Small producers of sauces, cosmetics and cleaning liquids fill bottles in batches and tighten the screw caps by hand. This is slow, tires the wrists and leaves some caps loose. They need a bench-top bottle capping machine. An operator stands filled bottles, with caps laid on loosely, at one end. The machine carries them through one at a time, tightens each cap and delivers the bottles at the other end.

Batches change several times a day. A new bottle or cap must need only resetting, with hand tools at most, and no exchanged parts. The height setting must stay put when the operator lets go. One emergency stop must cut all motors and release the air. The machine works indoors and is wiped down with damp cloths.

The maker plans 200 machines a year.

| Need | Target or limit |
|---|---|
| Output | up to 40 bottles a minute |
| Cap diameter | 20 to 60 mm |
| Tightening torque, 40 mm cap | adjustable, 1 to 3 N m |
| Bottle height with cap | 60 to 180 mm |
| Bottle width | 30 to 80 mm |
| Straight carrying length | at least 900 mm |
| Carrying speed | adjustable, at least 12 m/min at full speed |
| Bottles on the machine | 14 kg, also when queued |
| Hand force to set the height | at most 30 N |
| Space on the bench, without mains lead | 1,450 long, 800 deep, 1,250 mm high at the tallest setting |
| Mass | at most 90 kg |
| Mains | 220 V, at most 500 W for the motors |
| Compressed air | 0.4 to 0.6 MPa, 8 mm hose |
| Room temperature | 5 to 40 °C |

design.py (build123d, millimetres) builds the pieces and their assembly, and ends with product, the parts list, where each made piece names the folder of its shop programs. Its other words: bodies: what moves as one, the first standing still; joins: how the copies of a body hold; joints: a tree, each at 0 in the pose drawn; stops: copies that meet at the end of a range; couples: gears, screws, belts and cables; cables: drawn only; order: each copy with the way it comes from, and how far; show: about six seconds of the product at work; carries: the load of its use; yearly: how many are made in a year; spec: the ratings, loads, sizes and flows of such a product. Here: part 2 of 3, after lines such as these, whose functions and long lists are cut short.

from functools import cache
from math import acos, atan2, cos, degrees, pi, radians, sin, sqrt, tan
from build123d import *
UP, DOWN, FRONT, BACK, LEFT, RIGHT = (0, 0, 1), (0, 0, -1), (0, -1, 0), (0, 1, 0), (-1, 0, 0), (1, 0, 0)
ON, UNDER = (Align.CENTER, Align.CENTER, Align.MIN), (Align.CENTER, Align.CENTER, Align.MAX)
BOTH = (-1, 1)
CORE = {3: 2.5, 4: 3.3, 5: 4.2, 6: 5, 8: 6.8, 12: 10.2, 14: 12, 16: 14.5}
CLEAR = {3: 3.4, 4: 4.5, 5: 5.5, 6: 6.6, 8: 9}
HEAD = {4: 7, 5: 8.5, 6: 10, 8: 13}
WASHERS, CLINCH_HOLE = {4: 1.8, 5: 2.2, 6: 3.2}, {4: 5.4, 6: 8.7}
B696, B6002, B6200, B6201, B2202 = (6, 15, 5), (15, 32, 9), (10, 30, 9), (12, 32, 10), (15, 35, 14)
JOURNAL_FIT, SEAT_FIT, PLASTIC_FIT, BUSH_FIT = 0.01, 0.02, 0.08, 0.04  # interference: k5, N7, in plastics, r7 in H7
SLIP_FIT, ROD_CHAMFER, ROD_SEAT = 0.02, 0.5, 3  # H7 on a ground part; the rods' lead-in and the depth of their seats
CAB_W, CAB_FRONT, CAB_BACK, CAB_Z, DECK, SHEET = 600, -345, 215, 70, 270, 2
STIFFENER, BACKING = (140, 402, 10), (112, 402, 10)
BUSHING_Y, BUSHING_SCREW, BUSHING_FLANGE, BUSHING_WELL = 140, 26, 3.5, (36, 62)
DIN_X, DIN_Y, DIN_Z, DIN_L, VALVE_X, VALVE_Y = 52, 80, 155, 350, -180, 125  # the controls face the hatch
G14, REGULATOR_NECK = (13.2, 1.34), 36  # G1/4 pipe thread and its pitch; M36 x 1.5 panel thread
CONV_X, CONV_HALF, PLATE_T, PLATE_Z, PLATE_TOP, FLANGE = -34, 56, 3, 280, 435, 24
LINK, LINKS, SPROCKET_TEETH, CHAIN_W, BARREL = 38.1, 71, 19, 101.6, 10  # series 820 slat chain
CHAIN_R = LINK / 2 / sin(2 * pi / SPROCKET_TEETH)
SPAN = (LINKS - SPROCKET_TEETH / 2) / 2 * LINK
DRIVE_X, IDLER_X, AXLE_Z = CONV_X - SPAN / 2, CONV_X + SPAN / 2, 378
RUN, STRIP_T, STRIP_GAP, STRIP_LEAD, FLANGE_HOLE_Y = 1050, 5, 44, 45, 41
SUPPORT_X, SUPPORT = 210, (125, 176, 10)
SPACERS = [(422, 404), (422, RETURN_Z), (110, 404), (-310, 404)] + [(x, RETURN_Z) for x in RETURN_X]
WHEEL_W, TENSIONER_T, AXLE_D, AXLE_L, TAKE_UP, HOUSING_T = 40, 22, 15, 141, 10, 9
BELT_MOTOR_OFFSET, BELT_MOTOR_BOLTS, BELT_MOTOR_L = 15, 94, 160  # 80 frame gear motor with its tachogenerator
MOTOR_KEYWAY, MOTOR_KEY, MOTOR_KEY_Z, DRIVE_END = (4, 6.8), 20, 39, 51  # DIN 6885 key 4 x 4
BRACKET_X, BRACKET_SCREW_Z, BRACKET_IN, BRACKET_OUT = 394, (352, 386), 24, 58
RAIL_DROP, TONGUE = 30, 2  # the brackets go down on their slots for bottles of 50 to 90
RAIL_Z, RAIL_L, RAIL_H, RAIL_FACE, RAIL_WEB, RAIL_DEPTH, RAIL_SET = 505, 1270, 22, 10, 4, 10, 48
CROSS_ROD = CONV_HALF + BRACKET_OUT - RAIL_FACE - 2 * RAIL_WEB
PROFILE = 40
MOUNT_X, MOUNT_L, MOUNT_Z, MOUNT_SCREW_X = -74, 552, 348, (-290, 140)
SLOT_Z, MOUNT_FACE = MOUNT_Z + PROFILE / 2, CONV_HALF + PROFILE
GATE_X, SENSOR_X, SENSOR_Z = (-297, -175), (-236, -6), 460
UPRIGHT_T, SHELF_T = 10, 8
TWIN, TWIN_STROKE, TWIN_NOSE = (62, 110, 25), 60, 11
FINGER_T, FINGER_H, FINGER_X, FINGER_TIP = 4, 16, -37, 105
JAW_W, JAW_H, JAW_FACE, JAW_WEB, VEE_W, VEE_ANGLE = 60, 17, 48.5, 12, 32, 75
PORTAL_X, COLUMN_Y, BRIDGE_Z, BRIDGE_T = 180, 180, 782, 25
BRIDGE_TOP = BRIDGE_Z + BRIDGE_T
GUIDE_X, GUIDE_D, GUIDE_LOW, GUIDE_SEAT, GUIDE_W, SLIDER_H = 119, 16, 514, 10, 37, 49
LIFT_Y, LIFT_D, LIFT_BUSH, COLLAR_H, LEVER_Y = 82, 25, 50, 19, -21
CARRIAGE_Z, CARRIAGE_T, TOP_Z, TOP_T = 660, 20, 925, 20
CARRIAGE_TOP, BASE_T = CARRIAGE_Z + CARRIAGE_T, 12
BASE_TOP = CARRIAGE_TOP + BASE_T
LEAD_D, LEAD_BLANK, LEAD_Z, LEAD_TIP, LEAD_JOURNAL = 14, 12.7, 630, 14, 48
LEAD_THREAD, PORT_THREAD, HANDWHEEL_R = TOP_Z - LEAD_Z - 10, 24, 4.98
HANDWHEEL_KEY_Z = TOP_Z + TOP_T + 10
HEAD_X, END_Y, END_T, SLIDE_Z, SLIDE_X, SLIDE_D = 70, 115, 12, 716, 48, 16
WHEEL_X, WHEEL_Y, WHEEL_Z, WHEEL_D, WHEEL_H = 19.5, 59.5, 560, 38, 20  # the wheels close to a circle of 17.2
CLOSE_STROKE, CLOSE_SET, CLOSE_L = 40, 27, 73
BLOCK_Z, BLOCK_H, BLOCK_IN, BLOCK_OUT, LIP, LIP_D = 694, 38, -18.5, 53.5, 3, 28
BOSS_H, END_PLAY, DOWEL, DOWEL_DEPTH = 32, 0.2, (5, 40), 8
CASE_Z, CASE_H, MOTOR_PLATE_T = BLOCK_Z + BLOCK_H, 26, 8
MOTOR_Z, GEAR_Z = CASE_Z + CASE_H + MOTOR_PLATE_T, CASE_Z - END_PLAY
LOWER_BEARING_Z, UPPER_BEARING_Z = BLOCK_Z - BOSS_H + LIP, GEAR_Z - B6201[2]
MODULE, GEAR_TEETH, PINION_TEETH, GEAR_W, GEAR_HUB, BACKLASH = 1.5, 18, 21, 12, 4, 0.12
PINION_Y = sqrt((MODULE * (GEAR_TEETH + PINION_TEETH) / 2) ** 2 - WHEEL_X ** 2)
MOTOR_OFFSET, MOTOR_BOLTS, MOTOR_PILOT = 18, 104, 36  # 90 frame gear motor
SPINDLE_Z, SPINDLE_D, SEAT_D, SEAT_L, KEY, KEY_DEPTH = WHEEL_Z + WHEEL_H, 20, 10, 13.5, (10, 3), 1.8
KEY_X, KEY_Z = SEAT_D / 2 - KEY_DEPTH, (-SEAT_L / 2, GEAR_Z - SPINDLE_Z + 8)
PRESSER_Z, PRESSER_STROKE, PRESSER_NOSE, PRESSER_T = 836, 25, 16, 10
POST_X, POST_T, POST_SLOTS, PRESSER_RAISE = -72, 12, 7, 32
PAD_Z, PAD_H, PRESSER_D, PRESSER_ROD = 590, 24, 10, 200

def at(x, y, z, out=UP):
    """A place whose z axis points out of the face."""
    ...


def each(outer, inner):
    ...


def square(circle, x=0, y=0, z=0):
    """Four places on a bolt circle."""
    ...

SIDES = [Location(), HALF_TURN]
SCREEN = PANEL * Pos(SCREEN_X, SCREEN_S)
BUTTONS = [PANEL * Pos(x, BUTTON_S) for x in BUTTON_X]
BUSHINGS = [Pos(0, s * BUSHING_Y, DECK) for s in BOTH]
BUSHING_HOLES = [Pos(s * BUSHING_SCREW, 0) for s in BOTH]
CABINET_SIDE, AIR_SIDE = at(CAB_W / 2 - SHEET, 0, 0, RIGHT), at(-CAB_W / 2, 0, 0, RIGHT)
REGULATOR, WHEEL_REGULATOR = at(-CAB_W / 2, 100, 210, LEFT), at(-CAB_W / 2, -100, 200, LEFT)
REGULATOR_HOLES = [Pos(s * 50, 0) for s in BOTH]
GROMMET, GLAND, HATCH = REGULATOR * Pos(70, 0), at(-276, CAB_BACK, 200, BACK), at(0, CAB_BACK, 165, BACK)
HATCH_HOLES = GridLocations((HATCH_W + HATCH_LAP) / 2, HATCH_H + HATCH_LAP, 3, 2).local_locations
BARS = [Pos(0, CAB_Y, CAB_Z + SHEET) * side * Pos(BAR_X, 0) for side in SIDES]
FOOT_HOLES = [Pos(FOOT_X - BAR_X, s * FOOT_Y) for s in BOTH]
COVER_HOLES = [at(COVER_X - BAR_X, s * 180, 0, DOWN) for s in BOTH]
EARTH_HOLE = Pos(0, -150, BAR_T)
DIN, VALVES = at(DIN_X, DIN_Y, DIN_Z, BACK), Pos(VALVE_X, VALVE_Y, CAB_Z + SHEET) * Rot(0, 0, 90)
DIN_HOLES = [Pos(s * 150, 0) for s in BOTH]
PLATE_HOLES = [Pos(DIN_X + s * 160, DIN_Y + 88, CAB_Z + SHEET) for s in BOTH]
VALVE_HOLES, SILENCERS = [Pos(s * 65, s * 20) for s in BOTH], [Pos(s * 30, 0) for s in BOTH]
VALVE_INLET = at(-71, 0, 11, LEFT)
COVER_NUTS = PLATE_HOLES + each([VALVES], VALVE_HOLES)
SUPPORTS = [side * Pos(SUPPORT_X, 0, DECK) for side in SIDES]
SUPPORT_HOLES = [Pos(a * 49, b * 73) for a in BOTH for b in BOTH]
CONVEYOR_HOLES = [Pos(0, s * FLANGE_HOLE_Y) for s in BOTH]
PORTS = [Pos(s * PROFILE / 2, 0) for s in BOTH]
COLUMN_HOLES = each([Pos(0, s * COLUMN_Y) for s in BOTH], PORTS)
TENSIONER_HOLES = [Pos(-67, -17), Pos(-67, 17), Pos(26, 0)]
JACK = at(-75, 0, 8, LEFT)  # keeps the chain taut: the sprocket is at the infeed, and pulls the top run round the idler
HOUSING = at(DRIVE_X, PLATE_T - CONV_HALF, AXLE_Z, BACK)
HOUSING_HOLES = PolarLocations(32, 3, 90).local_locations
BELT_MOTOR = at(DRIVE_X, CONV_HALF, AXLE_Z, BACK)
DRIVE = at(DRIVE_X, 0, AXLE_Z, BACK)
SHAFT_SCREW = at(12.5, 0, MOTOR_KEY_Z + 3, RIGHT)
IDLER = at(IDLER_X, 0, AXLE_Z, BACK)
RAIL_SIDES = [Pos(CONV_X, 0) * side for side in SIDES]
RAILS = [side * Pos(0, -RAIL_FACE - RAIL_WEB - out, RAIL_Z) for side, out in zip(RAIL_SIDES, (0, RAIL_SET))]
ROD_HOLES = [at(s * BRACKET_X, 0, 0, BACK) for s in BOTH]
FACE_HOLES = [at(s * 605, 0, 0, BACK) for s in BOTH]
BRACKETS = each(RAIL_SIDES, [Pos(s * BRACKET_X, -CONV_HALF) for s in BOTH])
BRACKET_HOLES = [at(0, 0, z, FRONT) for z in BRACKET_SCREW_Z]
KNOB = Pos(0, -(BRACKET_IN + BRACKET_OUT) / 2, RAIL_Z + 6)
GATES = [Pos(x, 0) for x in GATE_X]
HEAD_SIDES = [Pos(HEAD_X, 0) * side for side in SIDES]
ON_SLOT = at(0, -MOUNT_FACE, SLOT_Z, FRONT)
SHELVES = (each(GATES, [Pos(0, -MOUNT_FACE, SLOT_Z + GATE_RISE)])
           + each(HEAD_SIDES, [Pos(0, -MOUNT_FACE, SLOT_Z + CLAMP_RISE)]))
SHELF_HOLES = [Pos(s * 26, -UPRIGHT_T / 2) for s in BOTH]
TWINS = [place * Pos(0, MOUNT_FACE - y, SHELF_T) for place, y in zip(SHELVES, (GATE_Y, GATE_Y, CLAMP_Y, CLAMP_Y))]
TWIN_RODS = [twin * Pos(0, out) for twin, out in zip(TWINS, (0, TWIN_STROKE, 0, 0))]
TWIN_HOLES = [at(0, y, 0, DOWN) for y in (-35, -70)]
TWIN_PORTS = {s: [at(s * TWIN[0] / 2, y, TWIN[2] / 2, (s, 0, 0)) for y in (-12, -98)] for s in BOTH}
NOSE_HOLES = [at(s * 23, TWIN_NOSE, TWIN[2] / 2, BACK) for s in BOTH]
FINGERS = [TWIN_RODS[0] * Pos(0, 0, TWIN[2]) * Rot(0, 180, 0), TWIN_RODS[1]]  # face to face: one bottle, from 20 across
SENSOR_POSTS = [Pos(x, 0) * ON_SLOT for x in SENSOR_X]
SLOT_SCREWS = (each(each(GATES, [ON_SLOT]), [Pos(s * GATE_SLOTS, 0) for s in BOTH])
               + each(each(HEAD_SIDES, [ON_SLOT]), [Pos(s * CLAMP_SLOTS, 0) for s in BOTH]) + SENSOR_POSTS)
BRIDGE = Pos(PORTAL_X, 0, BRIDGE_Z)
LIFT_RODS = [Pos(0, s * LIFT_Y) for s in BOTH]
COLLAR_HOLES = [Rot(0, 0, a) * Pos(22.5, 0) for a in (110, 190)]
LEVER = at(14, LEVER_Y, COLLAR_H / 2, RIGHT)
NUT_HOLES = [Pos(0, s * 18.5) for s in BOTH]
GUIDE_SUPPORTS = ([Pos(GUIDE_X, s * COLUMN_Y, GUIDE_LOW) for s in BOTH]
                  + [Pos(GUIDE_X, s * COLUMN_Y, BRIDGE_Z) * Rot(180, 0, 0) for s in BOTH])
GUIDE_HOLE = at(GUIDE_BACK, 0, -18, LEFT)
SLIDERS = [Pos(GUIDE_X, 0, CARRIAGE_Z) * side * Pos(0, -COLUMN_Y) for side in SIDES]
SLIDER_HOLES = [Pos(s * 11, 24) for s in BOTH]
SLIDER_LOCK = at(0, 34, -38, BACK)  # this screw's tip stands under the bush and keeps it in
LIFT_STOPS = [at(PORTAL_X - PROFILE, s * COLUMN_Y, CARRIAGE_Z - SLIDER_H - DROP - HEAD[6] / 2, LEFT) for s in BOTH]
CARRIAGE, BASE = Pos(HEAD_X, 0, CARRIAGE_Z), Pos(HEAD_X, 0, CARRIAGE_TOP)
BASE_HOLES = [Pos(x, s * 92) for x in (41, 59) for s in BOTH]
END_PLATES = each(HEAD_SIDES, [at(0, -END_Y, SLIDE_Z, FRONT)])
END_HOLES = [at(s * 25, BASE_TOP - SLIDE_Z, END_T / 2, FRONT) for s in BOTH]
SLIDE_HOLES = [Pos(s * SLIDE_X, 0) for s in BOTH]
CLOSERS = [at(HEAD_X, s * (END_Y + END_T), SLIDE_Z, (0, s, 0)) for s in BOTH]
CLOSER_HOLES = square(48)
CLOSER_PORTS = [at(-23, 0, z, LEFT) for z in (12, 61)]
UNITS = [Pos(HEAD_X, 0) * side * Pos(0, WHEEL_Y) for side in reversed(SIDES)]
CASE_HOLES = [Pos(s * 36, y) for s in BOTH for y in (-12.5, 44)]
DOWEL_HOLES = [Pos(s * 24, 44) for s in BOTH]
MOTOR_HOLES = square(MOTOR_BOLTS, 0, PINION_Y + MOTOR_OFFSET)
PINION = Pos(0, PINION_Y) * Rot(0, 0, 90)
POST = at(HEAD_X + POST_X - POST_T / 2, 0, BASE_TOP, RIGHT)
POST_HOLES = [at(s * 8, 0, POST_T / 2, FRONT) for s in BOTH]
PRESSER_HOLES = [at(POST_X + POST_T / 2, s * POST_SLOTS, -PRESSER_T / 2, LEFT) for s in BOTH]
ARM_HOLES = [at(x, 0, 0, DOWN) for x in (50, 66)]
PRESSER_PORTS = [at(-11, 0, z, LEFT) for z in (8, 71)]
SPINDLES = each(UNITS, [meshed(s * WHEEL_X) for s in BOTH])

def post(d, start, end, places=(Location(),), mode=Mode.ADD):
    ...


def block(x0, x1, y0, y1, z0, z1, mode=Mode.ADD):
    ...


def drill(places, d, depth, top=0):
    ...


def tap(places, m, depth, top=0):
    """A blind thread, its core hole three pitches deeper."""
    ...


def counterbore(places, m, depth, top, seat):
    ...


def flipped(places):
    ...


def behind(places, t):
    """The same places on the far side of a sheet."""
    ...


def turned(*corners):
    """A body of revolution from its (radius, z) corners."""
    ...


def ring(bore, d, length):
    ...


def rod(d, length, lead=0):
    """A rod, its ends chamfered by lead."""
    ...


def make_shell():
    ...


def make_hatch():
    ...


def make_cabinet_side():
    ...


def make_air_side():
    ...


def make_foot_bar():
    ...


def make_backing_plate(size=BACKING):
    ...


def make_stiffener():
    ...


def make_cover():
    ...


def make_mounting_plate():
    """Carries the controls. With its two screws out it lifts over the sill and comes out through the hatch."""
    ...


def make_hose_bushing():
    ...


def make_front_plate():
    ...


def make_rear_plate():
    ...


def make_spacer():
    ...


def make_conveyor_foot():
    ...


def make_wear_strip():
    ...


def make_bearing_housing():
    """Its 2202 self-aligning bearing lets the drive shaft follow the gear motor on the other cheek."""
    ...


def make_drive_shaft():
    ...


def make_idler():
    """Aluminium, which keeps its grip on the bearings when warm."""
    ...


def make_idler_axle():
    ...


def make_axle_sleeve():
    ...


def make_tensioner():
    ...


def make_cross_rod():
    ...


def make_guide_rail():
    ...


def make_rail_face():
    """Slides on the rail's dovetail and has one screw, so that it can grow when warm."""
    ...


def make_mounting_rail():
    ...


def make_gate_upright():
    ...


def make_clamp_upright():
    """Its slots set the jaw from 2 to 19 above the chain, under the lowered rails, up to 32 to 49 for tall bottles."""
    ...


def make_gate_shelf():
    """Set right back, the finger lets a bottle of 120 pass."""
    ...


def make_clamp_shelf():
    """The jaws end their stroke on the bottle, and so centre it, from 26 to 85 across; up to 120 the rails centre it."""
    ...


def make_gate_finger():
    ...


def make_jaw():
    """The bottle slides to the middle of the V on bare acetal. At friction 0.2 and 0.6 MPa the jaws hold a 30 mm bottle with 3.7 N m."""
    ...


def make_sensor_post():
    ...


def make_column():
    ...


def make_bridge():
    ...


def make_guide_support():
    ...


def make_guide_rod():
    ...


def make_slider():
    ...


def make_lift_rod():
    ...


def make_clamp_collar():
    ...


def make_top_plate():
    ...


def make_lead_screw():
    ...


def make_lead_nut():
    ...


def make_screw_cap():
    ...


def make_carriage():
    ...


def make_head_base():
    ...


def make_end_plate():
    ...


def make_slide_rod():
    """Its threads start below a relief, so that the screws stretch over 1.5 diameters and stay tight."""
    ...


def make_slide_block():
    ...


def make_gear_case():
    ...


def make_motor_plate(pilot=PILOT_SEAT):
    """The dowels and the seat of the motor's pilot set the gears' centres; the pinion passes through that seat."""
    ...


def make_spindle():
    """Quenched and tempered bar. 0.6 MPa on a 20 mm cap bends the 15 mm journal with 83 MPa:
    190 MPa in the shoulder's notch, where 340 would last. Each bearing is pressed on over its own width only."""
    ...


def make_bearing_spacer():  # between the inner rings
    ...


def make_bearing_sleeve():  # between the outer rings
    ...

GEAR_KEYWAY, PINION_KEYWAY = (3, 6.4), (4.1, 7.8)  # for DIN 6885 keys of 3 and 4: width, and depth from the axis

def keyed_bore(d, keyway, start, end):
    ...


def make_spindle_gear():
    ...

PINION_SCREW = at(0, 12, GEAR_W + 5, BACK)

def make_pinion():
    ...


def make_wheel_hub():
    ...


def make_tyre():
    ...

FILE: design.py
def make_presser_post():
    """On its slots the presser goes up for spray and dropper caps, until the pad is 62 above the wheels' underside."""
    low = PRESSER_Z - PRESSER_T / 2 - BASE_TOP
    with BuildPart() as p:
        block(-15, 15, 0, low + PRESSER_RAISE + 8, 0, POST_T)
        with BuildSketch():
            with Locations(*[(s * POST_SLOTS, low + PRESSER_RAISE / 2) for s in BOTH]):
                SlotCenterToCenter(PRESSER_RAISE, CLEAR[5], rotation=90)
        extrude(amount=POST_T, mode=Mode.SUBTRACT)
        tap(POST_HOLES, 6, 17)
    return p.part

def make_presser_bracket():
    with BuildPart() as p:
        block(POST_X + POST_T / 2, 36, -12.5, 12.5, -PRESSER_T, 0)
        drill([Location()], 16.4, PRESSER_T)  # M16 x 1.5 cylinder nose
        tap(PRESSER_HOLES, 5, 18)
    return p.part


def make_presser_guide():
    """An arm under the carriage, whose bush takes the side load off the cylinder."""
    with BuildPart() as p:
        block(-10, ARM_HOLES[1].position.X + 8, -8, 8, -PRESSER_T, 0)
        drill([Location()], PRESSER_D + 2, PRESSER_T)
        drill(flipped(ARM_HOLES), CLEAR[5], PRESSER_T)
    return p.part


def make_presser_rod():
    r, journal = PRESSER_D / 2, (B696[0] + 0.006) / 2  # k5
    with BuildPart() as p:
        add(turned((0, -B696[2]), (journal - 0.3, -B696[2]), (journal, 0.5 - B696[2]), (journal, 0), (4, 0), (4, 1), (r, 3),
                   (r, PRESSER_ROD), (0, PRESSER_ROD)))
        tap([at(0, 0, PRESSER_ROD)], 6, 12)
    return p.part


def make_presser_pad():
    """Turns with the cap on a 696 bearing. Its nose fits between the closed wheels."""
    seat, floor = (B696[1] - PLASTIC_FIT) / 2, PAD_H - B696[2]
    return turned((0, 0), (7, 0), (8, 1), (8, floor - 3), (10, floor - 2), (10, PAD_H), (seat, PAD_H), (seat, floor),
                  (6, floor), (6, floor - 1.5), (0, floor - 1.5))


# Bought parts

def hex_socket(across, top, depth):
    return Pos(0, 0, top - depth) * extrude(RegularPolygon(across / 2, 6, major_radius=False), depth)


@cache
def cap_screw(m, length):
    with BuildPart() as p:
        post(m, -length, 0)
        post(HEAD[m], 0, m)
    return p.part - hex_socket(0.8 * m, m, 0.55 * m)


@cache
def flat_screw(m, length):
    return turned((0, -length), (m / 2, -length), (m / 2, -0.62 * m), (1.12 * m, 0), (0, 0)) - hex_socket(0.6 * m, 0, 0.4 * m)


@cache
def button_screw(m, length):
    head = [(0.875 * m, 0), (0.875 * m, 0.1 * m), (0.7 * m, 0.35 * m), (0.4 * m, 0.55 * m), (0, 0.55 * m)]
    return turned((0, -length), (m / 2, -length), (m / 2, 0), *head) - hex_socket(0.6 * m, 0.55 * m, 0.35 * m)


@cache
def washer_screw(m, length, screw=cap_screw):
    """A screw with a captive spring washer and plain washer."""
    return Pos(0, 0, WASHERS[m]) * screw(m, length) + ring(m - 1, 2 * m, WASHERS[m] / 2) + ring(m - 1, 1.6 * m, WASHERS[m])


@cache
def set_screw(m, length):
    return turned((0, -length), (m / 2, -length), (m / 2, 0), (0, 0)) - hex_socket(0.5 * m, 0, 0.38 * m)


@cache
def nut(m, across, height):
    with BuildPart() as p:
        with BuildSketch():
            RegularPolygon(across / 2, 6, major_radius=False)
            Circle(m / 2, mode=Mode.SUBTRACT)
        extrude(amount=height)
    return p.part


@cache
def clinch_nut(m, d, height):
    return turned((m / 2, -0.9), (CLINCH_HOLE[m] / 2, -0.9), (CLINCH_HOLE[m] / 2, 0), (d / 2, 0), (d / 2, height), (m / 2, height))


def bush(bore, d, length):
    return ring(bore + 0.06, d + BUSH_FIT, length)


def inner_ring(bore, d, width):
    return ring(bore, bore + 0.32 * (d - bore), width)


def outer_ring(bore, d, width):  # with its balls
    return ring(bore + 0.32 * (d - bore) + (0.6 if d > 20 else 0.1), d, width)


@cache
def make_key(length, width, height):
    with BuildPart() as p:
        with BuildSketch(Plane.YZ):
            SlotOverall(length, width, rotation=90)
        extrude(amount=height)
    return p.part


@cache
def make_t_nut():
    half = [(4, -0.5), (4, -4), (8, -4), (8, -7), (4.5, -10.5)]
    with BuildPart() as p:
        with BuildSketch(Plane.YZ):
            Polygon(*[(-y, z) for y, z in half], *reversed(half), align=None)
        extrude(amount=8, both=True)
        drill([Location()], 6, 11)
    return p.part


@cache
def make_end_cap():
    with BuildPart() as p:
        with BuildSketch():
            RectangleRounded(2 * PROFILE, PROFILE, 2)
        extrude(amount=3)
        post(CORE[8] + PLASTIC_FIT, -10, 0, PORTS)
    return p.part


@cache
def make_foot_pad():
    return turned((0, 0), (39, 0), (40, 1), (40, 12), (33, 20), (14, 27), (6, 27), (6, 10), (0, 10))


@cache
def make_foot_stem():
    with BuildPart() as p:
        post(12, 10, 95)
        with Locations((0, 0, 35)):
            add(nut(12, 18, 9))
    return p.part


def make_screen():
    with BuildPart() as p:
        with BuildSketch():
            RectangleRounded(200, 146, 4)
        extrude(amount=6)
        chamfer(p.edges().group_by(Axis.Z)[-1], 1.5)
        block(-98, 98, -50, 54, 5, 6, Mode.SUBTRACT)
        block(-95, 95, -68, 68, -28, 0)
        tap([at(s * 86, 0, -28, DOWN) for s in BOTH], 4, 8)
    return p.part


def make_screen_foil():
    with BuildPart() as p:
        block(-98, 98, -50, 54, 5, 6)
        block(-78, 78, -43, 47, 5, 6, Mode.SUBTRACT)
        drill([Pos(88, y) for y in (22, 30, 38)], 3, 0.5, 6)
    return p.part


def make_display():
    with BuildPart() as p:
        block(-78, 78, -43, 47, 5, 5.6)
    return p.part


@cache
def make_screen_clamp():
    with BuildPart() as p:
        block(96, 106, -15, 15, -32, -SHEET)
        block(80, 96, -15, 15, -32, -28)
        drill([Pos(86, 0)], CLEAR[4], 4, -28)
    return p.part


@cache
def make_switch_body():
    """A bezel and barrel for a 22 mm panel hole."""
    with BuildPart() as p:
        add(turned((0, -14), (11, -14), (11, 0), (14.5, 0), (14.5, 11), (13.5, 12), (12, 12), (12, 4), (0, 4)))
        block(-7, 7, -7, 7, -50, -14)
    return p.part


def make_selector_knob():
    with BuildPart() as p:
        post(23.6, 4, 14)
        with BuildSketch(Plane.XY.offset(14)):
            SlotOverall(30, 9, rotation=45)
        extrude(amount=14, taper=4)
    return p.part


def make_start_button():
    return turned((0, 8), (11.8, 8), (11.8, 13), (0, 13))


def make_stop_button():
    return turned((0, 8), (11.8, 8), (11.8, 24), (18, 28), (20, 29), (20, 37), (18, 40), (16, 40), (15, 39), (0, 39.5))


def make_dial():
    with BuildPart() as p:
        block(-20, 20, -20, 20, 0, 1.5)
        post(22, -14, 0)
        block(-7, 7, -7, 7, -30, -14)
        with Locations((0, 0, 1.5)), PolarLocations(16, 11, -60, 330):
            Box(4, 0.8, 0.6, mode=Mode.SUBTRACT)
        drill([Location()], 6.2, 10, 1.5)
    return p.part


def make_dial_knob():
    with BuildPart() as p:
        add(turned((0, -8.5), (3, -8.5), (3, 2), (12, 2), (12, 5), (8, 6), (7, 18), (0, 18)))
        with Locations(Rot(0, 0, -20) * Pos(10, 0, 5.5)):
            Box(4, 1, 2, mode=Mode.SUBTRACT)
    return p.part


def make_din_rail():  # EN 60715 rail 35 x 7.5
    half = [(13.5, 0), (13.5, 6.5), (17.5, 6.5), (17.5, 7.5), (12.5, 7.5), (12.5, 1)]
    with BuildPart() as p:
        with BuildSketch(Plane.YZ):
            Polygon(*half, *[(-y, z) for y, z in reversed(half)], align=None)
        extrude(amount=DIN_L / 2, both=True)
        drill(DIN_HOLES, CLEAR[4], 1, 1)
    return p.part

def din_unit(width, height):
    with BuildPart() as p:
        block(-width / 2, width / 2, -45, 45, 3, height)
        block(-width / 2, width / 2, -17.5, 17.5, 6.5, 7.5, Mode.SUBTRACT)
        block(-width / 2, width / 2, -15, 15, 3, 6.5, Mode.SUBTRACT)
    return p.part

def make_valve_bank():
    with BuildPart() as p:
        Box(142, 60, 22, align=ON)
        with Locations((0, 0, 22)), GridLocations(22, 0, 5, 1):
            Box(18, 90, 28, align=ON)
        post(12, -22, 0, SILENCERS)  # they exhaust under the cabinet
        drill(VALVE_HOLES, CLEAR[4], 22, 22)
        drill([VALVE_INLET], G14[0], 10)
    return p.part


def make_dump_valve():
    """Shuts off the supply and vents all cylinders when the 24 V drops."""
    with BuildPart() as p:
        post(G14[0], -8, 0)
        block(-15, 15, -25, 10, 0, 40)
        block(-11, 11, -60, -25, 5, 35)
    return p.part


def make_wheel_regulator():
    """Sets the capping torque: the wheels close with this pressure only, and slip on the tight cap before the motors stall."""
    with BuildPart() as p:
        block(-21, 21, -21, 21, -SHEET - 40, -SHEET)
        post(REGULATOR_NECK, -SHEET, 10)
        post(33, 10, 42)
        drill([Location()], 27, 1, 42)
    return p.part


def make_regulator():
    with BuildPart() as p:
        block(-58, 58, -15, 15, 0, 3)
        block(-40, 40, -20, 20, 3, 43)
        post(34, 0, 75, [at(s * 20, 20, 23, BACK) for s in BOTH])
        post(28, 0, 35, [at(-20, -20, 23, FRONT)])
        post(40, 43, 60, [Pos(-20, 0)])
        drill(REGULATOR_HOLES, CLEAR[5], 3, 3)
    return p.part


def make_gland():
    return turned((4, -8), (8, -8), (8, 0), (10.6, 0), (10.6, 20), (7.6, 25), (4, 25))


def make_sensor():
    return turned((0, -36), (4, -36), (4, 40), (0, 40))


def make_grommet():
    return turned((4, -4), (8, -4), (8, -SHEET), (6, -SHEET), (6, 0), (8, 0), (8, 2), (4, 2))


def make_plug():  # CEE 7/7 earthed plug
    with BuildPart() as p:
        add(turned((0, 0), (6, 0), (7, 18), (18.5, 34), (18.5, 52), (0, 52)))
        post(4.8, 52, 71, [Pos(s * 9.5, 0) for s in BOTH])
    return p.part


def chain_pin(n):
    """Where the chain's n-th hinge pin lies, from the drive shaft."""
    half, n = divmod(n % LINKS, LINKS / 2)
    a = max(0, n - SPAN / LINK) * 4 * pi / SPROCKET_TEETH
    pin = Vector(min(n * LINK, SPAN) + CHAIN_R * sin(a), CHAIN_R * cos(a))
    return Vector(SPAN, 0) - pin if half else pin


def make_chain():
    pins = [chain_pin(n) for n in range(LINKS + 1)]
    links = [Pos((a + b) / 2) * Rot(0, 0, degrees(atan2((b - a).Y, (b - a).X))) for a, b in zip(pins, pins[1:])]
    under = PLATE_TOP + STRIP_T - AXLE_Z - CHAIN_R
    with BuildPart() as p:
        with BuildSketch(Plane.XZ):
            with Locations(*each(links, [Pos(0, under + 2)])):
                Rectangle(LINK - 1.6, 4)
        extrude(amount=CHAIN_W / 2, both=True)
        with BuildSketch(Plane.XZ):  # each slat's tongue lies in a notch of the next
            with Locations(*each(links, [Pos(-LINK / 2 + 2.5, under + 2)])):
                Rectangle(6, 4)
        extrude(amount=12, both=True, mode=Mode.SUBTRACT)
        with BuildSketch(Plane.XZ):
            with Locations(*each(links, [Pos(LINK / 2 + 1, under + 2)])):
                Rectangle(6, 4)
        extrude(amount=10.5, both=True)
        with BuildSketch(Plane.XZ):
            with Locations(*pins[:-1]):
                Circle(BARREL / 2)
        extrude(amount=WHEEL_W / 2 + 1, both=True)
    return p.part


def make_sprocket():
    with BuildPart() as p:
        post(114, -WHEEL_W / 2, WHEEL_W / 2)
        post(49, WHEEL_W / 2, 34)
        drill(PolarLocations(CHAIN_R, SPROCKET_TEETH, -90).local_locations, BARREL + 0.1, WHEEL_W, WHEEL_W / 2)
        keyed_bore(25, (8, 15.8), -WHEEL_W / 2, 34)
        drill([at(-24.5, 0, 27, LEFT)], 6, 14)
    return p.part


def make_belt_motor():
    with BuildPart() as p:
        with BuildSketch():
            with Locations((BELT_MOTOR_OFFSET, 0)):
                RectangleRounded(80, 80, 6)
        extrude(amount=52)
        post(79, 52, BELT_MOTOR_L, [Pos(BELT_MOTOR_OFFSET, 0)])
        fillet(p.edges().sort_by(Axis.Z)[-1], 6)
        post(34, -3, 0)
        drill([Location()], 10.1, 23, 20)
        drill(square(BELT_MOTOR_BOLTS, BELT_MOTOR_OFFSET), CLEAR[5], 52, 52)
    return p.part


def make_belt_motor_shaft():
    with BuildPart() as p:
        post(10, -32, 20)
        block(2.5, 5, -2, 2, -32, -7, Mode.SUBTRACT)
    return p.part


@cache
def make_rail_bracket():
    low, top = BRACKET_SCREW_Z[0] - 14, RAIL_Z + 17
    with BuildPart() as p:
        with BuildSketch(Plane.YZ):
            Polygon((0, low), (0, 437), (-BRACKET_IN, 450), (-BRACKET_IN, top), (-BRACKET_OUT, top), (-BRACKET_OUT, 434),
                    (-20, low), align=None)
        extrude(amount=19, both=True)
        for pocket in ([(-8, low), (-8, 428), (-32, 440), (-60, 440), (-60, low)],
                       [(-32, 445), (-32, 484), (-60, 484), (-60, 445)]):
            with BuildSketch(Plane.YZ):
                Polygon(*pocket, align=None)
            extrude(amount=13, both=True, mode=Mode.SUBTRACT)
        with BuildSketch(Plane.XZ):
            start, end = BRACKET_SCREW_Z[0], BRACKET_SCREW_Z[1] + RAIL_DROP
            SlotCenterPoint((0, (start + end) / 2), (0, end), CLEAR[6])
        extrude(amount=8, mode=Mode.SUBTRACT)
        drill([at(0, -BRACKET_OUT, RAIL_Z, FRONT)], 12.2, BRACKET_OUT - BRACKET_IN)
        drill([KNOB], 8, 17, 11)
    return p.part


@cache
def make_star_knob():
    with BuildPart() as p:
        with BuildSketch(Plane.XY.offset(33)) as star:
            Circle(25)
            with PolarLocations(30, 6):
                Circle(10, mode=Mode.SUBTRACT)
            fillet(star.vertices(), 2.5)
        extrude(amount=13)
        fillet(p.edges().group_by(Axis.Z)[-1], 2)
        post(21, 14, 33)
        post(8, 0, 14)
    return p.part


TWIN_BORES = [at(s * 14, 0, TWIN[2] / 2, BACK) for s in BOTH]


@cache
def make_twin_cylinder():
    w, length, h = TWIN
    with BuildPart() as p:
        block(-w / 2, w / 2, -length, 0, 0, h)
        for s in BOTH:  # switch grooves
            block(s * 27 - 1.5, s * 27 + 1.5, -length, 0, h - 3, h, Mode.SUBTRACT)
        drill(TWIN_BORES, 10.1, 30)
        drill(TWIN_BORES, 20, TWIN_STROKE + 10, -30)
        drill(TWIN_BORES, 19, 4, 4 - length)
        drill(TWIN_HOLES, 5, h)
        drill(TWIN_PORTS[-1] + TWIN_PORTS[1], 5, 5)
        drill([at(s * w / 2, y, h / 2, (s, 0, 0)) for s in BOTH for y in (-23, -55)], 4, 2)  # plugged cross bores
    return p.part


@cache
def make_twin_rods():
    with BuildPart() as p:
        block(-30, 30, 1, TWIN_NOSE, 1, TWIN[2] - 1)
        post(10, -90, 1, TWIN_BORES)
        post(19.9, -100, -90, TWIN_BORES)
        drill(NOSE_HOLES, 4, 10)
    return p.part


@cache
def make_elbow():
    """A push-in elbow with a throttle, its socket along x."""
    with BuildPart() as p:
        post(5, -4, 0)
        post(10, 0, 16)
        post(4, 16, 20)
        post(8, 20, 25)
        post(10.5, 0, 20, [at(0, 0, 10, RIGHT)])
        drill([at(20, 0, 10, RIGHT)], 6, 12)
    return p.part


def make_handwheel():
    with BuildPart() as p:
        add(turned((5, 0), (16, 0), (17, 10), (30, 22), (47, 23), (50, 26), (50, 44), (47, 47), (30, 47), (26, 34),
                   (16, 34), (16, 28), (5, 28)))
        with Locations(Rot(0, 0, 20) * Pos(38, 0, 47)):
            add(turned((0, 0), (8, 0), (11, 28), (11, 50), (9, 53), (0, 53)))
        keyed_bore(SEAT_D, GEAR_KEYWAY, 0, 28)
        drill([at(0, -17, 6, FRONT)], 5, 14)
    return p.part


@cache
def make_lever():
    with BuildPart() as p:
        post(6, -32, 0)
        post(11, 0, 18)
        post(16, 18, 36)
        with BuildSketch(Plane.XY.offset(28)):
            Polygon((0, -6.5), (0, 6.5), (-72, 4.5), (-72, -4.5), align=None)
        extrude(amount=8)
        drill([Location()], 7, 2, 36)
    return p.part


@cache
def make_wheel_motor():
    centre = [Pos(0, MOTOR_OFFSET)]
    with BuildPart() as p:
        with BuildSketch():
            with Locations(*centre):
                RectangleRounded(90, 90, 7)
        extrude(amount=50)
        post(89, 50, 149, centre)
        with BuildSketch(Plane.XY.offset(149)):  # fan cover
            with Locations(*centre):
                Circle(51)
                Rectangle(93, 93, mode=Mode.INTERSECT)
        extrude(amount=41)
        fillet(p.edges().group_by(Axis.Z)[-1], 4)
        drill(each(centre, [Rot(0, 0, a) * at(46.5, 0, 164, RIGHT) for a in range(0, 360, 90)]), 7, 2)
        drill(each(centre, PolarLocations(28, 12).local_locations), 9, 3, 190)  # air inlets
        with BuildSketch(Plane.XY.offset(41)):  # the seam between gearhead and motor flange
            with Locations(*centre):
                Rectangle(92, 92)
                RectangleRounded(89, 89, 6.5, mode=Mode.SUBTRACT)
        extrude(amount=1, mode=Mode.SUBTRACT)
        post(MOTOR_PILOT, -3, 0)
        drill([Location()], 12.1, 23, 20)
        drill(square(MOTOR_BOLTS, 0, MOTOR_OFFSET), CLEAR[6], 50, 50)
    return p.part


@cache
def make_wheel_motor_shaft():
    with BuildPart() as p:
        post(12, -32, 20)
        block(0, 7.5, -2, 2, -32, -7)
    return p.part


@cache
def make_closing_cylinder():
    with BuildPart() as p:
        with BuildSketch():
            RectangleRounded(46, 46, 4)
            with Locations((23, 0), (0, 23), (0, -23)):  # switch grooves
                Rectangle(4, 4, mode=Mode.SUBTRACT)
        extrude(amount=CLOSE_L)
        drill([Location()], 12.1, CLOSE_L, CLOSE_L)
        drill([Location()], 32, CLOSE_STROKE + 10, 61)
        post(34, CLOSE_L - 2, CLOSE_L, mode=Mode.SUBTRACT)
        post(28, CLOSE_L - 2, CLOSE_L)
        drill([Location()], 12.1, 2, CLOSE_L)
        counterbore(CLOSER_HOLES, 5, CLOSE_L, CLOSE_L, 8)
        drill(CLOSER_PORTS, 5, 5)
    return p.part


@cache
def make_closing_rod():
    face = WHEEL_Y + BLOCK_OUT - END_Y - END_T
    with BuildPart() as p:
        post(8, face - 12, face)
        post(12, face, 204)
        post(31.9, 51, 61)
    return p.part


@cache
def make_stroke_nut():
    return turned((6.2, 0), (12, 0), (13, 1), (13, 81), (10, 84), (6, 84), (6, 64), (6.2, 64))


def make_presser_cylinder():
    with BuildPart() as p:
        post(16, -PRESSER_NOSE, 0)
        post(20, 0, 79)
        for z in (0, 65):
            block(-11, 11, -11, 11, z, z + 14)
        drill([Location()], 6.1, 20 + PRESSER_NOSE, 20)
        drill([Location()], 16, PRESSER_STROKE + 8, 20 + PRESSER_STROKE + 8)
        drill(PRESSER_PORTS, 5, 5)
    return p.part


def make_presser_piston():
    with BuildPart() as p:
        post(6, PAD_Z + PAD_H + PRESSER_ROD - PRESSER_Z - 10, 20 + PRESSER_STROKE)
        post(15.9, 20 + PRESSER_STROKE, 28 + PRESSER_STROKE)
    return p.part


def copies(piece, places, z=0):
    return [place * Pos(0, 0, z) * piece for place in places]


FEET = [Pos(hole.position.X, hole.position.Y) for hole in each(BARS, FOOT_HOLES)]
EARTH, PLUG = BARS[1] * EARTH_HOLE, at(-115, 420, 18.5, RIGHT)
CONVEYOR_NUTS = [Pos(e * SUPPORT_X, s * FLANGE_HOLE_Y, PLATE_Z + PLATE_T) for s in BOTH for e in BOTH]
BELT_MOTOR_HOLES = each([BELT_MOTOR], square(BELT_MOTOR_BOLTS, BELT_MOTOR_OFFSET))
SLIDE_BUSHES = each(each(UNITS, [at(0, y, SLIDE_Z, BACK) for y in (BLOCK_IN, BLOCK_OUT - 30)]), SLIDE_HOLES)
STRIPS = each(RAIL_SIDES, [Pos(0, -FLANGE_HOLE_Y, PLATE_TOP)])
TENSIONERS = [at(IDLER_X, s * CONV_HALF, AXLE_Z, (0, s, 0)) for s in BOTH]
MOUNTS = [Pos(MOUNT_X, s * (CONV_HALF + PROFILE / 2), MOUNT_Z) * Rot(0, 90, 0) for s in BOTH]
MOUNT_SCREWS = [at(x, s * CONV_HALF, SLOT_Z, (0, -s, 0)) for s in BOTH for x in MOUNT_SCREW_X]
COLLARS = each([Pos(PORTAL_X, 0, BRIDGE_TOP)], LIFT_RODS)
LEAD = Pos(PORTAL_X, 0)
PRESSER = Pos(HEAD_X, 0, PRESSER_Z)
PINIONS = each(UNITS, [PINION])
IDLER_BEARINGS = [IDLER * Pos(0, 0, z) for z in (-WHEEL_W / 2, WHEEL_W / 2 - 9)]
PAD = Pos(HEAD_X, 0, PAD_Z + PAD_H)
SPINDLE_ENDS = each(SPINDLES, [at(0, 0, WHEEL_Z + 6, DOWN), at(0, 0, GEAR_Z + GEAR_HUB + GEAR_W)])
ELBOWS = ([twin * port * Rot(0, 0, turn) for twin, s, turn in zip(TWINS, (-1, 1, 1, -1), (90, -90, -135, 135))
           for port in TWIN_PORTS[s]]
          + [closer * port * Rot(0, 0, turn) for closer, turn in zip(CLOSERS, (-35, 215)) for port in CLOSER_PORTS]
          + [PRESSER * port * Rot(0, 0, -90) for port in PRESSER_PORTS])
DIN_UNITS = dict(breaker=(-154, 36, 75), relays=(-106, 54, 80), supply=(-54, 40, 100), speed=(-4, 50, 80),
                 earth=(30, 12, 45), plc=(105, 130, 75))
ON_DIN = {name: DIN * Pos(x, 0) for name, (x, _, _) in DIN_UNITS.items()}

if __name__ == "__main__":
    assembly = Compound(children=[
        Location() * make_shell(),  # Shell-1
        CABINET_SIDE * make_cabinet_side(),  # Cabinet side-1
        AIR_SIDE * make_air_side(),  # Air side-1
        SUPPORTS[0] * Pos(0, 0, -SHEET) * make_stiffener(),  # Stiffener-1
        SUPPORTS[1] * Pos(0, 0, -SHEET) * make_backing_plate(),  # Backing plate-1
        *copies(make_foot_bar(), BARS),  # Foot bar
        *copies(make_foot_pad(), FEET),  # Foot pad
        *copies(make_foot_stem(), FEET),  # Foot stem
        *copies(nut(12, 18, 10.8), FEET, CAB_Z + SHEET - 10.8),  # Foot nut
        Location() * make_cover(),  # Cover-1
        *copies(washer_screw(5, 12, button_screw), each(BARS, COVER_HOLES), SHEET),  # Cover screw
        EARTH * ring(5.3, 10, 0.6),  # Earth washer-1
        EARTH * Pos(0, 0, 0.6) * ring(5.3, 10, 1),  # Earth lug-1
        EARTH * Pos(0, 0, 1.6) * cap_screw(5, 8),  # Earth screw-1
        *copies(make_hose_bushing(), BUSHINGS),  # Hose bushing
        *copies(button_screw(4, 12), each(BUSHINGS, BUSHING_HOLES), BUSHING_FLANGE),  # Bushing screw
        *copies(nut(4, 7, 3.2), behind(each(BUSHINGS, BUSHING_HOLES), SHEET)),  # Bushing nut
        *copies(ring(26, 30, 4.8), BUSHINGS, -8.8),  # Cable tie
        HATCH * make_hatch(),  # Hatch-1
        *copies(clinch_nut(4, 7.9, 2), behind(each([HATCH], HATCH_HOLES), SHEET)),  # Hatch nut
        *copies(washer_screw(4, 10, button_screw), each([HATCH], HATCH_HOLES), SHEET),  # Hatch screw
        SCREEN * make_screen(),  # Screen-1
        SCREEN * make_screen_foil(),  # Screen foil-1
        SCREEN * make_display(),  # Display-1
        *copies(make_screen_clamp(), each([SCREEN], SIDES)),  # Screen clamp
        *copies(cap_screw(4, 10), [SCREEN * at(s * 86, 0, -32, DOWN) for s in BOTH]),  # Screen screw
        BUTTONS[0] * make_switch_body(),  # Selector switch-1
        BUTTONS[0] * make_selector_knob(),  # Selector knob-1
        BUTTONS[1] * make_switch_body(),  # Start switch-1
        BUTTONS[1] * make_start_button(),  # Start button-1
        BUTTONS[2] * make_switch_body(),  # Stop switch-1
        BUTTONS[2] * make_stop_button(),  # Stop button-1
        BUTTONS[3] * make_dial(),  # Speed dial-1
        BUTTONS[3] * make_dial_knob(),  # Dial knob-1
        *copies(nut(22, 27, 5), BUTTONS, -SHEET - 5),  # Panel nut
        Location() * make_mounting_plate(),  # Mounting plate-1
        *copies(washer_screw(4, 10, button_screw), PLATE_HOLES, SHEET),  # Plate screw
        DIN * make_din_rail(),  # DIN rail-1
        *copies(washer_screw(4, 10, button_screw), each([DIN], DIN_HOLES), 1),  # DIN rail screw
        *copies(nut(4, 7, 3.2), behind(each([DIN], DIN_HOLES), SHEET)),  # DIN rail nut
        ON_DIN["breaker"] * din_unit(*DIN_UNITS["breaker"][1:]),  # Breaker-1
        ON_DIN["relays"] * din_unit(*DIN_UNITS["relays"][1:]),  # Relay block-1
        ON_DIN["supply"] * din_unit(*DIN_UNITS["supply"][1:]),  # Power supply-1
        ON_DIN["speed"] * din_unit(*DIN_UNITS["speed"][1:]),  # Speed controller-1
        ON_DIN["earth"] * din_unit(*DIN_UNITS["earth"][1:]),  # Earth terminal-1
        ON_DIN["plc"] * din_unit(*DIN_UNITS["plc"][1:]),  # PLC-1
        VALVES * make_valve_bank(),  # Valve bank-1
        VALVES * VALVE_INLET * make_dump_valve(),  # Dump valve-1
        *copies(cap_screw(4, 30), each([VALVES], VALVE_HOLES), 22),  # Valve screw
        *copies(clinch_nut(4, 7.9, 2), behind(COVER_NUTS, SHEET)),  # Cover nut
        WHEEL_REGULATOR * make_wheel_regulator(),  # Wheel regulator-1
        WHEEL_REGULATOR * nut(REGULATOR_NECK, 41, 6),  # Wheel regulator nut-1
        REGULATOR * make_regulator(),  # Air regulator-1
        *copies(cap_screw(5, 12), each([REGULATOR], REGULATOR_HOLES), 3),  # Regulator screw
        *copies(nut(5, 8, 4.7), behind(each([REGULATOR], REGULATOR_HOLES), SHEET)),  # Regulator nut
        GROMMET * make_grommet(),  # Grommet-1
        PLUG * make_plug(),  # Plug-1
        GLAND * make_gland(),  # Gland-1
        GLAND * Pos(0, 0, -SHEET - 5) * nut(16, 20, 5),  # Gland nut-1

        *copies(make_conveyor_foot(), SUPPORTS),  # Conveyor foot

        *copies(cap_screw(6, 20), each(SUPPORTS, SUPPORT_HOLES), SUPPORT[2]),  # Foot plate screw

        *copies(cap_screw(6, 30), behind(each(SUPPORTS, CONVEYOR_HOLES), SHEET + STIFFENER[2])),  # Conveyor screw
        *copies(clinch_nut(6, 11, 4), CONVEYOR_NUTS),  # Conveyor nut
        Location() * make_front_plate(),  # Front plate-1
        Location() * make_rear_plate(),  # Rear plate-1
        *copies(make_spacer(), [at(x, PLATE_T - CONV_HALF, z, BACK) for x, z in SPACERS]),  # Spacer
        *copies(cap_screw(6, 16), [at(x, s * CONV_HALF, z, (0, s, 0)) for s in BOTH for x, z in SPACERS]),  # Spacer screw
        *copies(make_wear_strip(), STRIPS),  # Wear strip
        *copies(flat_screw(3, 8), STRIPS, STRIP_T),  # Strip screw
        HOUSING * make_bearing_housing(),  # Bearing housing-1
        *copies(button_screw(3, 12), each([HOUSING], HOUSING_HOLES), HOUSING_T),  # Housing screw
        HOUSING * Pos(0, 0, -5) * outer_ring(*B2202),  # Drive bearing outer-1
        HOUSING * Pos(0, 0, -5) * inner_ring(*B2202),  # Drive bearing inner-1
        DRIVE * make_drive_shaft(),  # Drive shaft-1
        DRIVE * Pos(8.5, 0) * make_key(28, 8, 7),  # Sprocket key-1
        DRIVE * make_sprocket(),  # Sprocket-1
        DRIVE * at(-24.5, 0, 27, LEFT) * set_screw(6, 12),  # Sprocket screw-1
        DRIVE * Pos(2.5, 0, MOTOR_KEY_Z) * make_key(MOTOR_KEY, 4, 4),  # Motor key-1
        DRIVE * SHAFT_SCREW * set_screw(4, 6),  # Shaft screw-1
        BELT_MOTOR * make_belt_motor(),  # Conveyor motor-1
        BELT_MOTOR * make_belt_motor_shaft(),  # Conveyor motor shaft-1
        *copies(cap_screw(5, 65), BELT_MOTOR_HOLES, 52),  # Conveyor motor screw
        *copies(nut(5, 8, 6.2), behind(BELT_MOTOR_HOLES, PLATE_T)),  # Conveyor motor nut
        IDLER * make_idler(),  # Idler-1
        *copies(outer_ring(*B6002), IDLER_BEARINGS),  # Idler bearing outer
        *copies(inner_ring(*B6002), IDLER_BEARINGS),  # Idler bearing inner
        IDLER * Pos(0, 0, -AXLE_L / 2) * make_idler_axle(),  # Idler axle-1
        *copies(make_axle_sleeve(), [IDLER * Rot(180, 0, 0), IDLER], WHEEL_W / 2),  # Axle sleeve
        *copies(make_tensioner(), TENSIONERS),  # Tensioner
        *copies(cap_screw(5, 25), each(TENSIONERS, TENSIONER_HOLES), TENSIONER_T - 5),  # Tensioner screw
        *copies(nut(5, 8, 4.7), behind(each(TENSIONERS, TENSIONER_HOLES), PLATE_T)),  # Tensioner nut
        *copies(cap_screw(6, 80), each(TENSIONERS, [JACK]), 80 + JACK.position.X + AXLE_D / 2),  # Jack screw
        *copies(nut(6, 10, 3), each(TENSIONERS, [JACK])),  # Jack nut
        Pos(DRIVE_X, 0, AXLE_Z) * make_chain(),  # Chain-1

        *copies(make_rail_bracket(), BRACKETS),  # Rail bracket
        *copies(washer_screw(6, 20), each(BRACKETS, BRACKET_HOLES), 8),  # Bracket screw
        *copies(clinch_nut(6, 11, 4), behind(each(BRACKETS, BRACKET_HOLES), PLATE_T)),  # Bracket nut
        *copies(make_star_knob(), each(BRACKETS, [KNOB])),  # Star knob
        *copies(make_guide_rail(), RAILS),  # Guide rail
        *copies(make_rail_face(), RAILS),  # Rail face
        *copies(flat_screw(3, 8), each(RAILS, FACE_HOLES[:1]), RAIL_WEB),  # Face screw
        *copies(make_cross_rod(), flipped(each(RAILS, ROD_HOLES)), RAIL_WEB),  # Cross rod
        *copies(flat_screw(4, 12), each(RAILS, ROD_HOLES), TONGUE),  # Cross rod screw
        *copies(button_screw(8, 12), flipped(each(RAILS, ROD_HOLES)), RAIL_WEB + CROSS_ROD),  # Rod stop

        *copies(make_mounting_rail(), MOUNTS, -MOUNT_L / 2),  # Mounting rail
        *copies(make_end_cap(), each(MOUNTS, [Rot(180, 0, 0), Location()]), MOUNT_L / 2),  # End cap
        *copies(make_t_nut(), MOUNT_SCREWS),  # Mount nut
        *copies(washer_screw(6, 16, button_screw), MOUNT_SCREWS, PLATE_T),  # Mount screw
        *copies(make_t_nut(), SLOT_SCREWS),  # Slot nut
        *copies(washer_screw(6, 20), SLOT_SCREWS, UPRIGHT_T),  # Slot screw
        *copies(make_gate_upright(), each(GATES, [ON_SLOT])),  # Gate upright
        *copies(make_clamp_upright(), each(HEAD_SIDES, [ON_SLOT])),  # Clamp upright
        *copies(make_gate_shelf(), SHELVES[:2]),  # Gate shelf
        *copies(make_clamp_shelf(), SHELVES[2:]),  # Clamp shelf
        *copies(flat_screw(5, 20), each(SHELVES, SHELF_HOLES), SHELF_T),  # Shelf screw
        *copies(make_twin_cylinder(), TWINS),  # Twin cylinder
        *copies(make_twin_rods(), TWIN_RODS),  # Twin rods
        *copies(washer_screw(5, 20), each(TWINS, TWIN_HOLES), SHELF_T),  # Twin screw
        *copies(make_gate_finger(), FINGERS),  # Gate finger
        *copies(cap_screw(4, 12), each(TWIN_RODS[:2], NOSE_HOLES), FINGER_T),  # Finger screw
        *copies(make_jaw(), TWIN_RODS[2:]),  # Jaw
        *copies(cap_screw(4, 20), each(TWIN_RODS[2:], NOSE_HOLES), JAW_WEB),  # Jaw screw
        *copies(make_sensor_post(), SENSOR_POSTS),  # Sensor post
        *copies(make_sensor(), each(SENSOR_POSTS, [Pos(0, SENSOR_Z - SLOT_Z)])),  # Sensor
        *copies(set_screw(4, 6), each(SENSOR_POSTS, [at(0, SENSOR_Z - SLOT_Z + 10, UPRIGHT_T / 2, BACK)])),  # Sensor screw

        *copies(make_column(), [Pos(PORTAL_X, s * COLUMN_Y, DECK) for s in BOTH]),  # Column
        *copies(cap_screw(8, 30), flipped(each([LEAD * Pos(0, 0, DECK - SHEET - STIFFENER[2])], COLUMN_HOLES))),  # Column screw
        BRIDGE * make_bridge(),  # Bridge-1
        *copies(flat_screw(8, 45), each([BRIDGE], COLUMN_HOLES), BRIDGE_T),  # Bridge screw
        *copies(bush(LIFT_D, 35, LIFT_BUSH), COLLARS, -LIFT_BUSH),  # Lift bush
        *copies(make_clamp_collar(), COLLARS),  # Clamp collar
        *copies(cap_screw(5, 25), each(COLLARS, COLLAR_HOLES), COLLAR_H - 5.5),  # Collar screw
        *copies(make_lever(), [collar * LEVER * Rot(0, 0, a) for collar, a in zip(COLLARS, (-25, 4))]),  # Clamp lever
        BRIDGE * make_lead_nut(),  # Lead nut-1
        *copies(flat_screw(4, 16), each([BRIDGE], NUT_HOLES), BRIDGE_T),  # Lead nut screw
        *copies(make_guide_support(), GUIDE_SUPPORTS),  # Guide support
        *copies(cap_screw(6, 35), each(GUIDE_SUPPORTS, [GUIDE_HOLE]), GUIDE_W - 10),  # Guide screw
        *copies(make_t_nut(), each(GUIDE_SUPPORTS[:2], [GUIDE_HOLE * Rot(0, 0, 90)])),  # Guide nut
        *copies(make_guide_rod(), GUIDE_SUPPORTS[:2], -GUIDE_SEAT),  # Guide rod
        *copies(make_t_nut(), each(LIFT_STOPS, [Rot(0, 0, 90)])),  # Lift stop nut
        *copies(washer_screw(6, 12), LIFT_STOPS),  # Lift stop

        CARRIAGE * make_carriage(),  # Carriage-1
        *copies(make_slider(), SLIDERS),  # Slider
        *copies(bush(GUIDE_D, 20, 30), SLIDERS, SLIDER_LOCK.position.Z + 3),  # Slider bush
        *copies(cap_screw(6, 25), each(SLIDERS, [SLIDER_LOCK])),  # Bush screw
        *copies(cap_screw(6, 35), each(SLIDERS, SLIDER_HOLES), CARRIAGE_T),  # Slider screw
        *copies(make_lift_rod(), each([LEAD], LIFT_RODS), CARRIAGE_TOP - ROD_SEAT),  # Lift rod
        *copies(cap_screw(8, 35), flipped(each([LEAD * Pos(0, 0, CARRIAGE_Z)], LIFT_RODS))),  # Carriage screw
        LEAD * Pos(0, 0, TOP_Z) * make_top_plate(),  # Top plate-1
        *copies(cap_screw(8, 25), each([LEAD], LIFT_RODS), TOP_Z + TOP_T - 8.5),  # Top plate screw
        LEAD * Pos(0, 0, TOP_Z) * outer_ring(*B6200),  # Screw bearing outer-1
        LEAD * Pos(0, 0, TOP_Z) * inner_ring(*B6200),  # Screw bearing inner-1
        LEAD * Pos(0, 0, LEAD_Z) * make_lead_screw(),  # Lead screw-1
        LEAD * Pos(0, 0, LEAD_Z) * make_screw_cap(),  # Screw cap-1
        LEAD * at(9, 0, LEAD_Z + 6, RIGHT) * set_screw(4, 4),  # Cap set screw-1
        LEAD * Pos(KEY_X, 0, HANDWHEEL_KEY_Z) * make_key(*KEY, 3),  # Handwheel key-1
        LEAD * Pos(0, 0, TOP_Z + TOP_T + 0.5) * make_handwheel(),  # Handwheel-1
        LEAD * at(0, -HANDWHEEL_R - 10, TOP_Z + TOP_T + 6.5, FRONT) * set_screw(5, 10),  # Handwheel screw-1

        BASE * make_head_base(),  # Head base-1
        *copies(cap_screw(6, 30), flipped(each([CARRIAGE], BASE_HOLES))),  # Base screw
        *copies(make_end_plate(), END_PLATES),  # End plate
        *copies(cap_screw(6, 25), each(END_PLATES, END_HOLES), BASE_T),  # End plate screw
        *copies(make_slide_rod(), flipped(each(END_PLATES[:1], SLIDE_HOLES)), -ROD_SEAT),  # Slide rod
        *copies(cap_screw(6, 20), each(END_PLATES, SLIDE_HOLES), END_T - 5),  # Slide rod screw
        *copies(make_closing_cylinder(), CLOSERS),  # Closing cylinder
        *copies(make_closing_rod(), CLOSERS),  # Closing rod
        *copies(cap_screw(5, 75), each(CLOSERS, CLOSER_HOLES), CLOSE_L - 8),  # Cylinder screw
        *copies(make_stroke_nut(), CLOSERS, CLOSE_L + CLOSE_SET),  # Stroke nut
        *copies(nut(12, 18, 6), CLOSERS, CLOSE_L + CLOSE_SET + 84),  # Lock nut
        *copies(make_slide_block(), UNITS, BLOCK_Z),  # Slide block
        *copies(bush(SLIDE_D, 20, 30), SLIDE_BUSHES),  # Slide bush
        *copies(outer_ring(*B6002), SPINDLES, LOWER_BEARING_Z),  # Spindle bearing outer
        *copies(inner_ring(*B6002), SPINDLES, LOWER_BEARING_Z),  # Spindle bearing inner
        *copies(outer_ring(*B6201), SPINDLES, UPPER_BEARING_Z),  # Gear bearing outer
        *copies(inner_ring(*B6201), SPINDLES, UPPER_BEARING_Z),  # Gear bearing inner
        *copies(make_bearing_spacer(), SPINDLES, LOWER_BEARING_Z + B6002[2]),  # Bearing spacer
        *copies(make_bearing_sleeve(), SPINDLES, LOWER_BEARING_Z + B6002[2]),  # Bearing sleeve
        *copies(make_spindle(), SPINDLES, SPINDLE_Z),  # Spindle
        *copies(make_key(*KEY, 3), each(SPINDLES, [Pos(KEY_X, 0, z) for z in KEY_Z]), SPINDLE_Z),  # Spindle key
        *copies(make_spindle_gear(), SPINDLES, GEAR_Z),  # Spindle gear
        *copies(make_wheel_hub(), SPINDLES, WHEEL_Z),  # Wheel hub
        *copies(make_tyre(), SPINDLES, WHEEL_Z),  # Tyre
        *copies(ring(4.3, 12, 1), SPINDLE_ENDS),  # Spindle washer
        *copies(cap_screw(4, 10), SPINDLE_ENDS, 1),  # Spindle screw
        *copies(rod(*DOWEL, 0.5), each(UNITS, DOWEL_HOLES), CASE_Z - DOWEL_DEPTH),  # Case dowel
        *copies(make_gear_case(), UNITS, CASE_Z),  # Gear case
        *copies(make_motor_plate(), UNITS, CASE_Z + CASE_H),  # Motor plate
        *copies(flat_screw(4, 40), each(UNITS, CASE_HOLES), MOTOR_Z),  # Case screw
        *copies(make_wheel_motor(), each(UNITS, [Pos(0, PINION_Y)]), MOTOR_Z),  # Wheel motor
        *copies(make_wheel_motor_shaft(), PINIONS, MOTOR_Z),  # Wheel motor shaft
        *copies(washer_screw(6, 60), each(UNITS, MOTOR_HOLES), MOTOR_Z + 50),  # Motor screw
        *copies(make_pinion(), PINIONS, GEAR_Z + GEAR_HUB),  # Pinion
        *copies(set_screw(4, 6), each(PINIONS, [Pos(0, 0, GEAR_Z + GEAR_HUB) * PINION_SCREW])),  # Pinion screw

        POST * make_presser_post(),  # Presser post-1

        *copies(cap_screw(6, 25), each([POST], POST_HOLES), BASE_T),  # Post screw
        PRESSER * make_presser_bracket(),  # Presser bracket-1
        *copies(washer_screw(5, 30), each([PRESSER], PRESSER_HOLES), POST_T),  # Presser bracket screw
        PRESSER * make_presser_cylinder(),  # Presser cylinder-1
        PRESSER * Pos(0, 0, -PRESSER_NOSE) * nut(16, 22, 6),  # Presser nut-1
        PRESSER * make_presser_piston(),  # Presser piston-1
        CARRIAGE * make_presser_guide(),  # Presser guide-1
        CARRIAGE * Pos(0, 0, -PRESSER_T) * bush(PRESSER_D, PRESSER_D + 2, PRESSER_T),  # Presser bush-1
        *copies(cap_screw(5, 20), each([CARRIAGE], ARM_HOLES), PRESSER_T),  # Presser guide screw
        PAD * make_presser_rod(),  # Presser rod-1
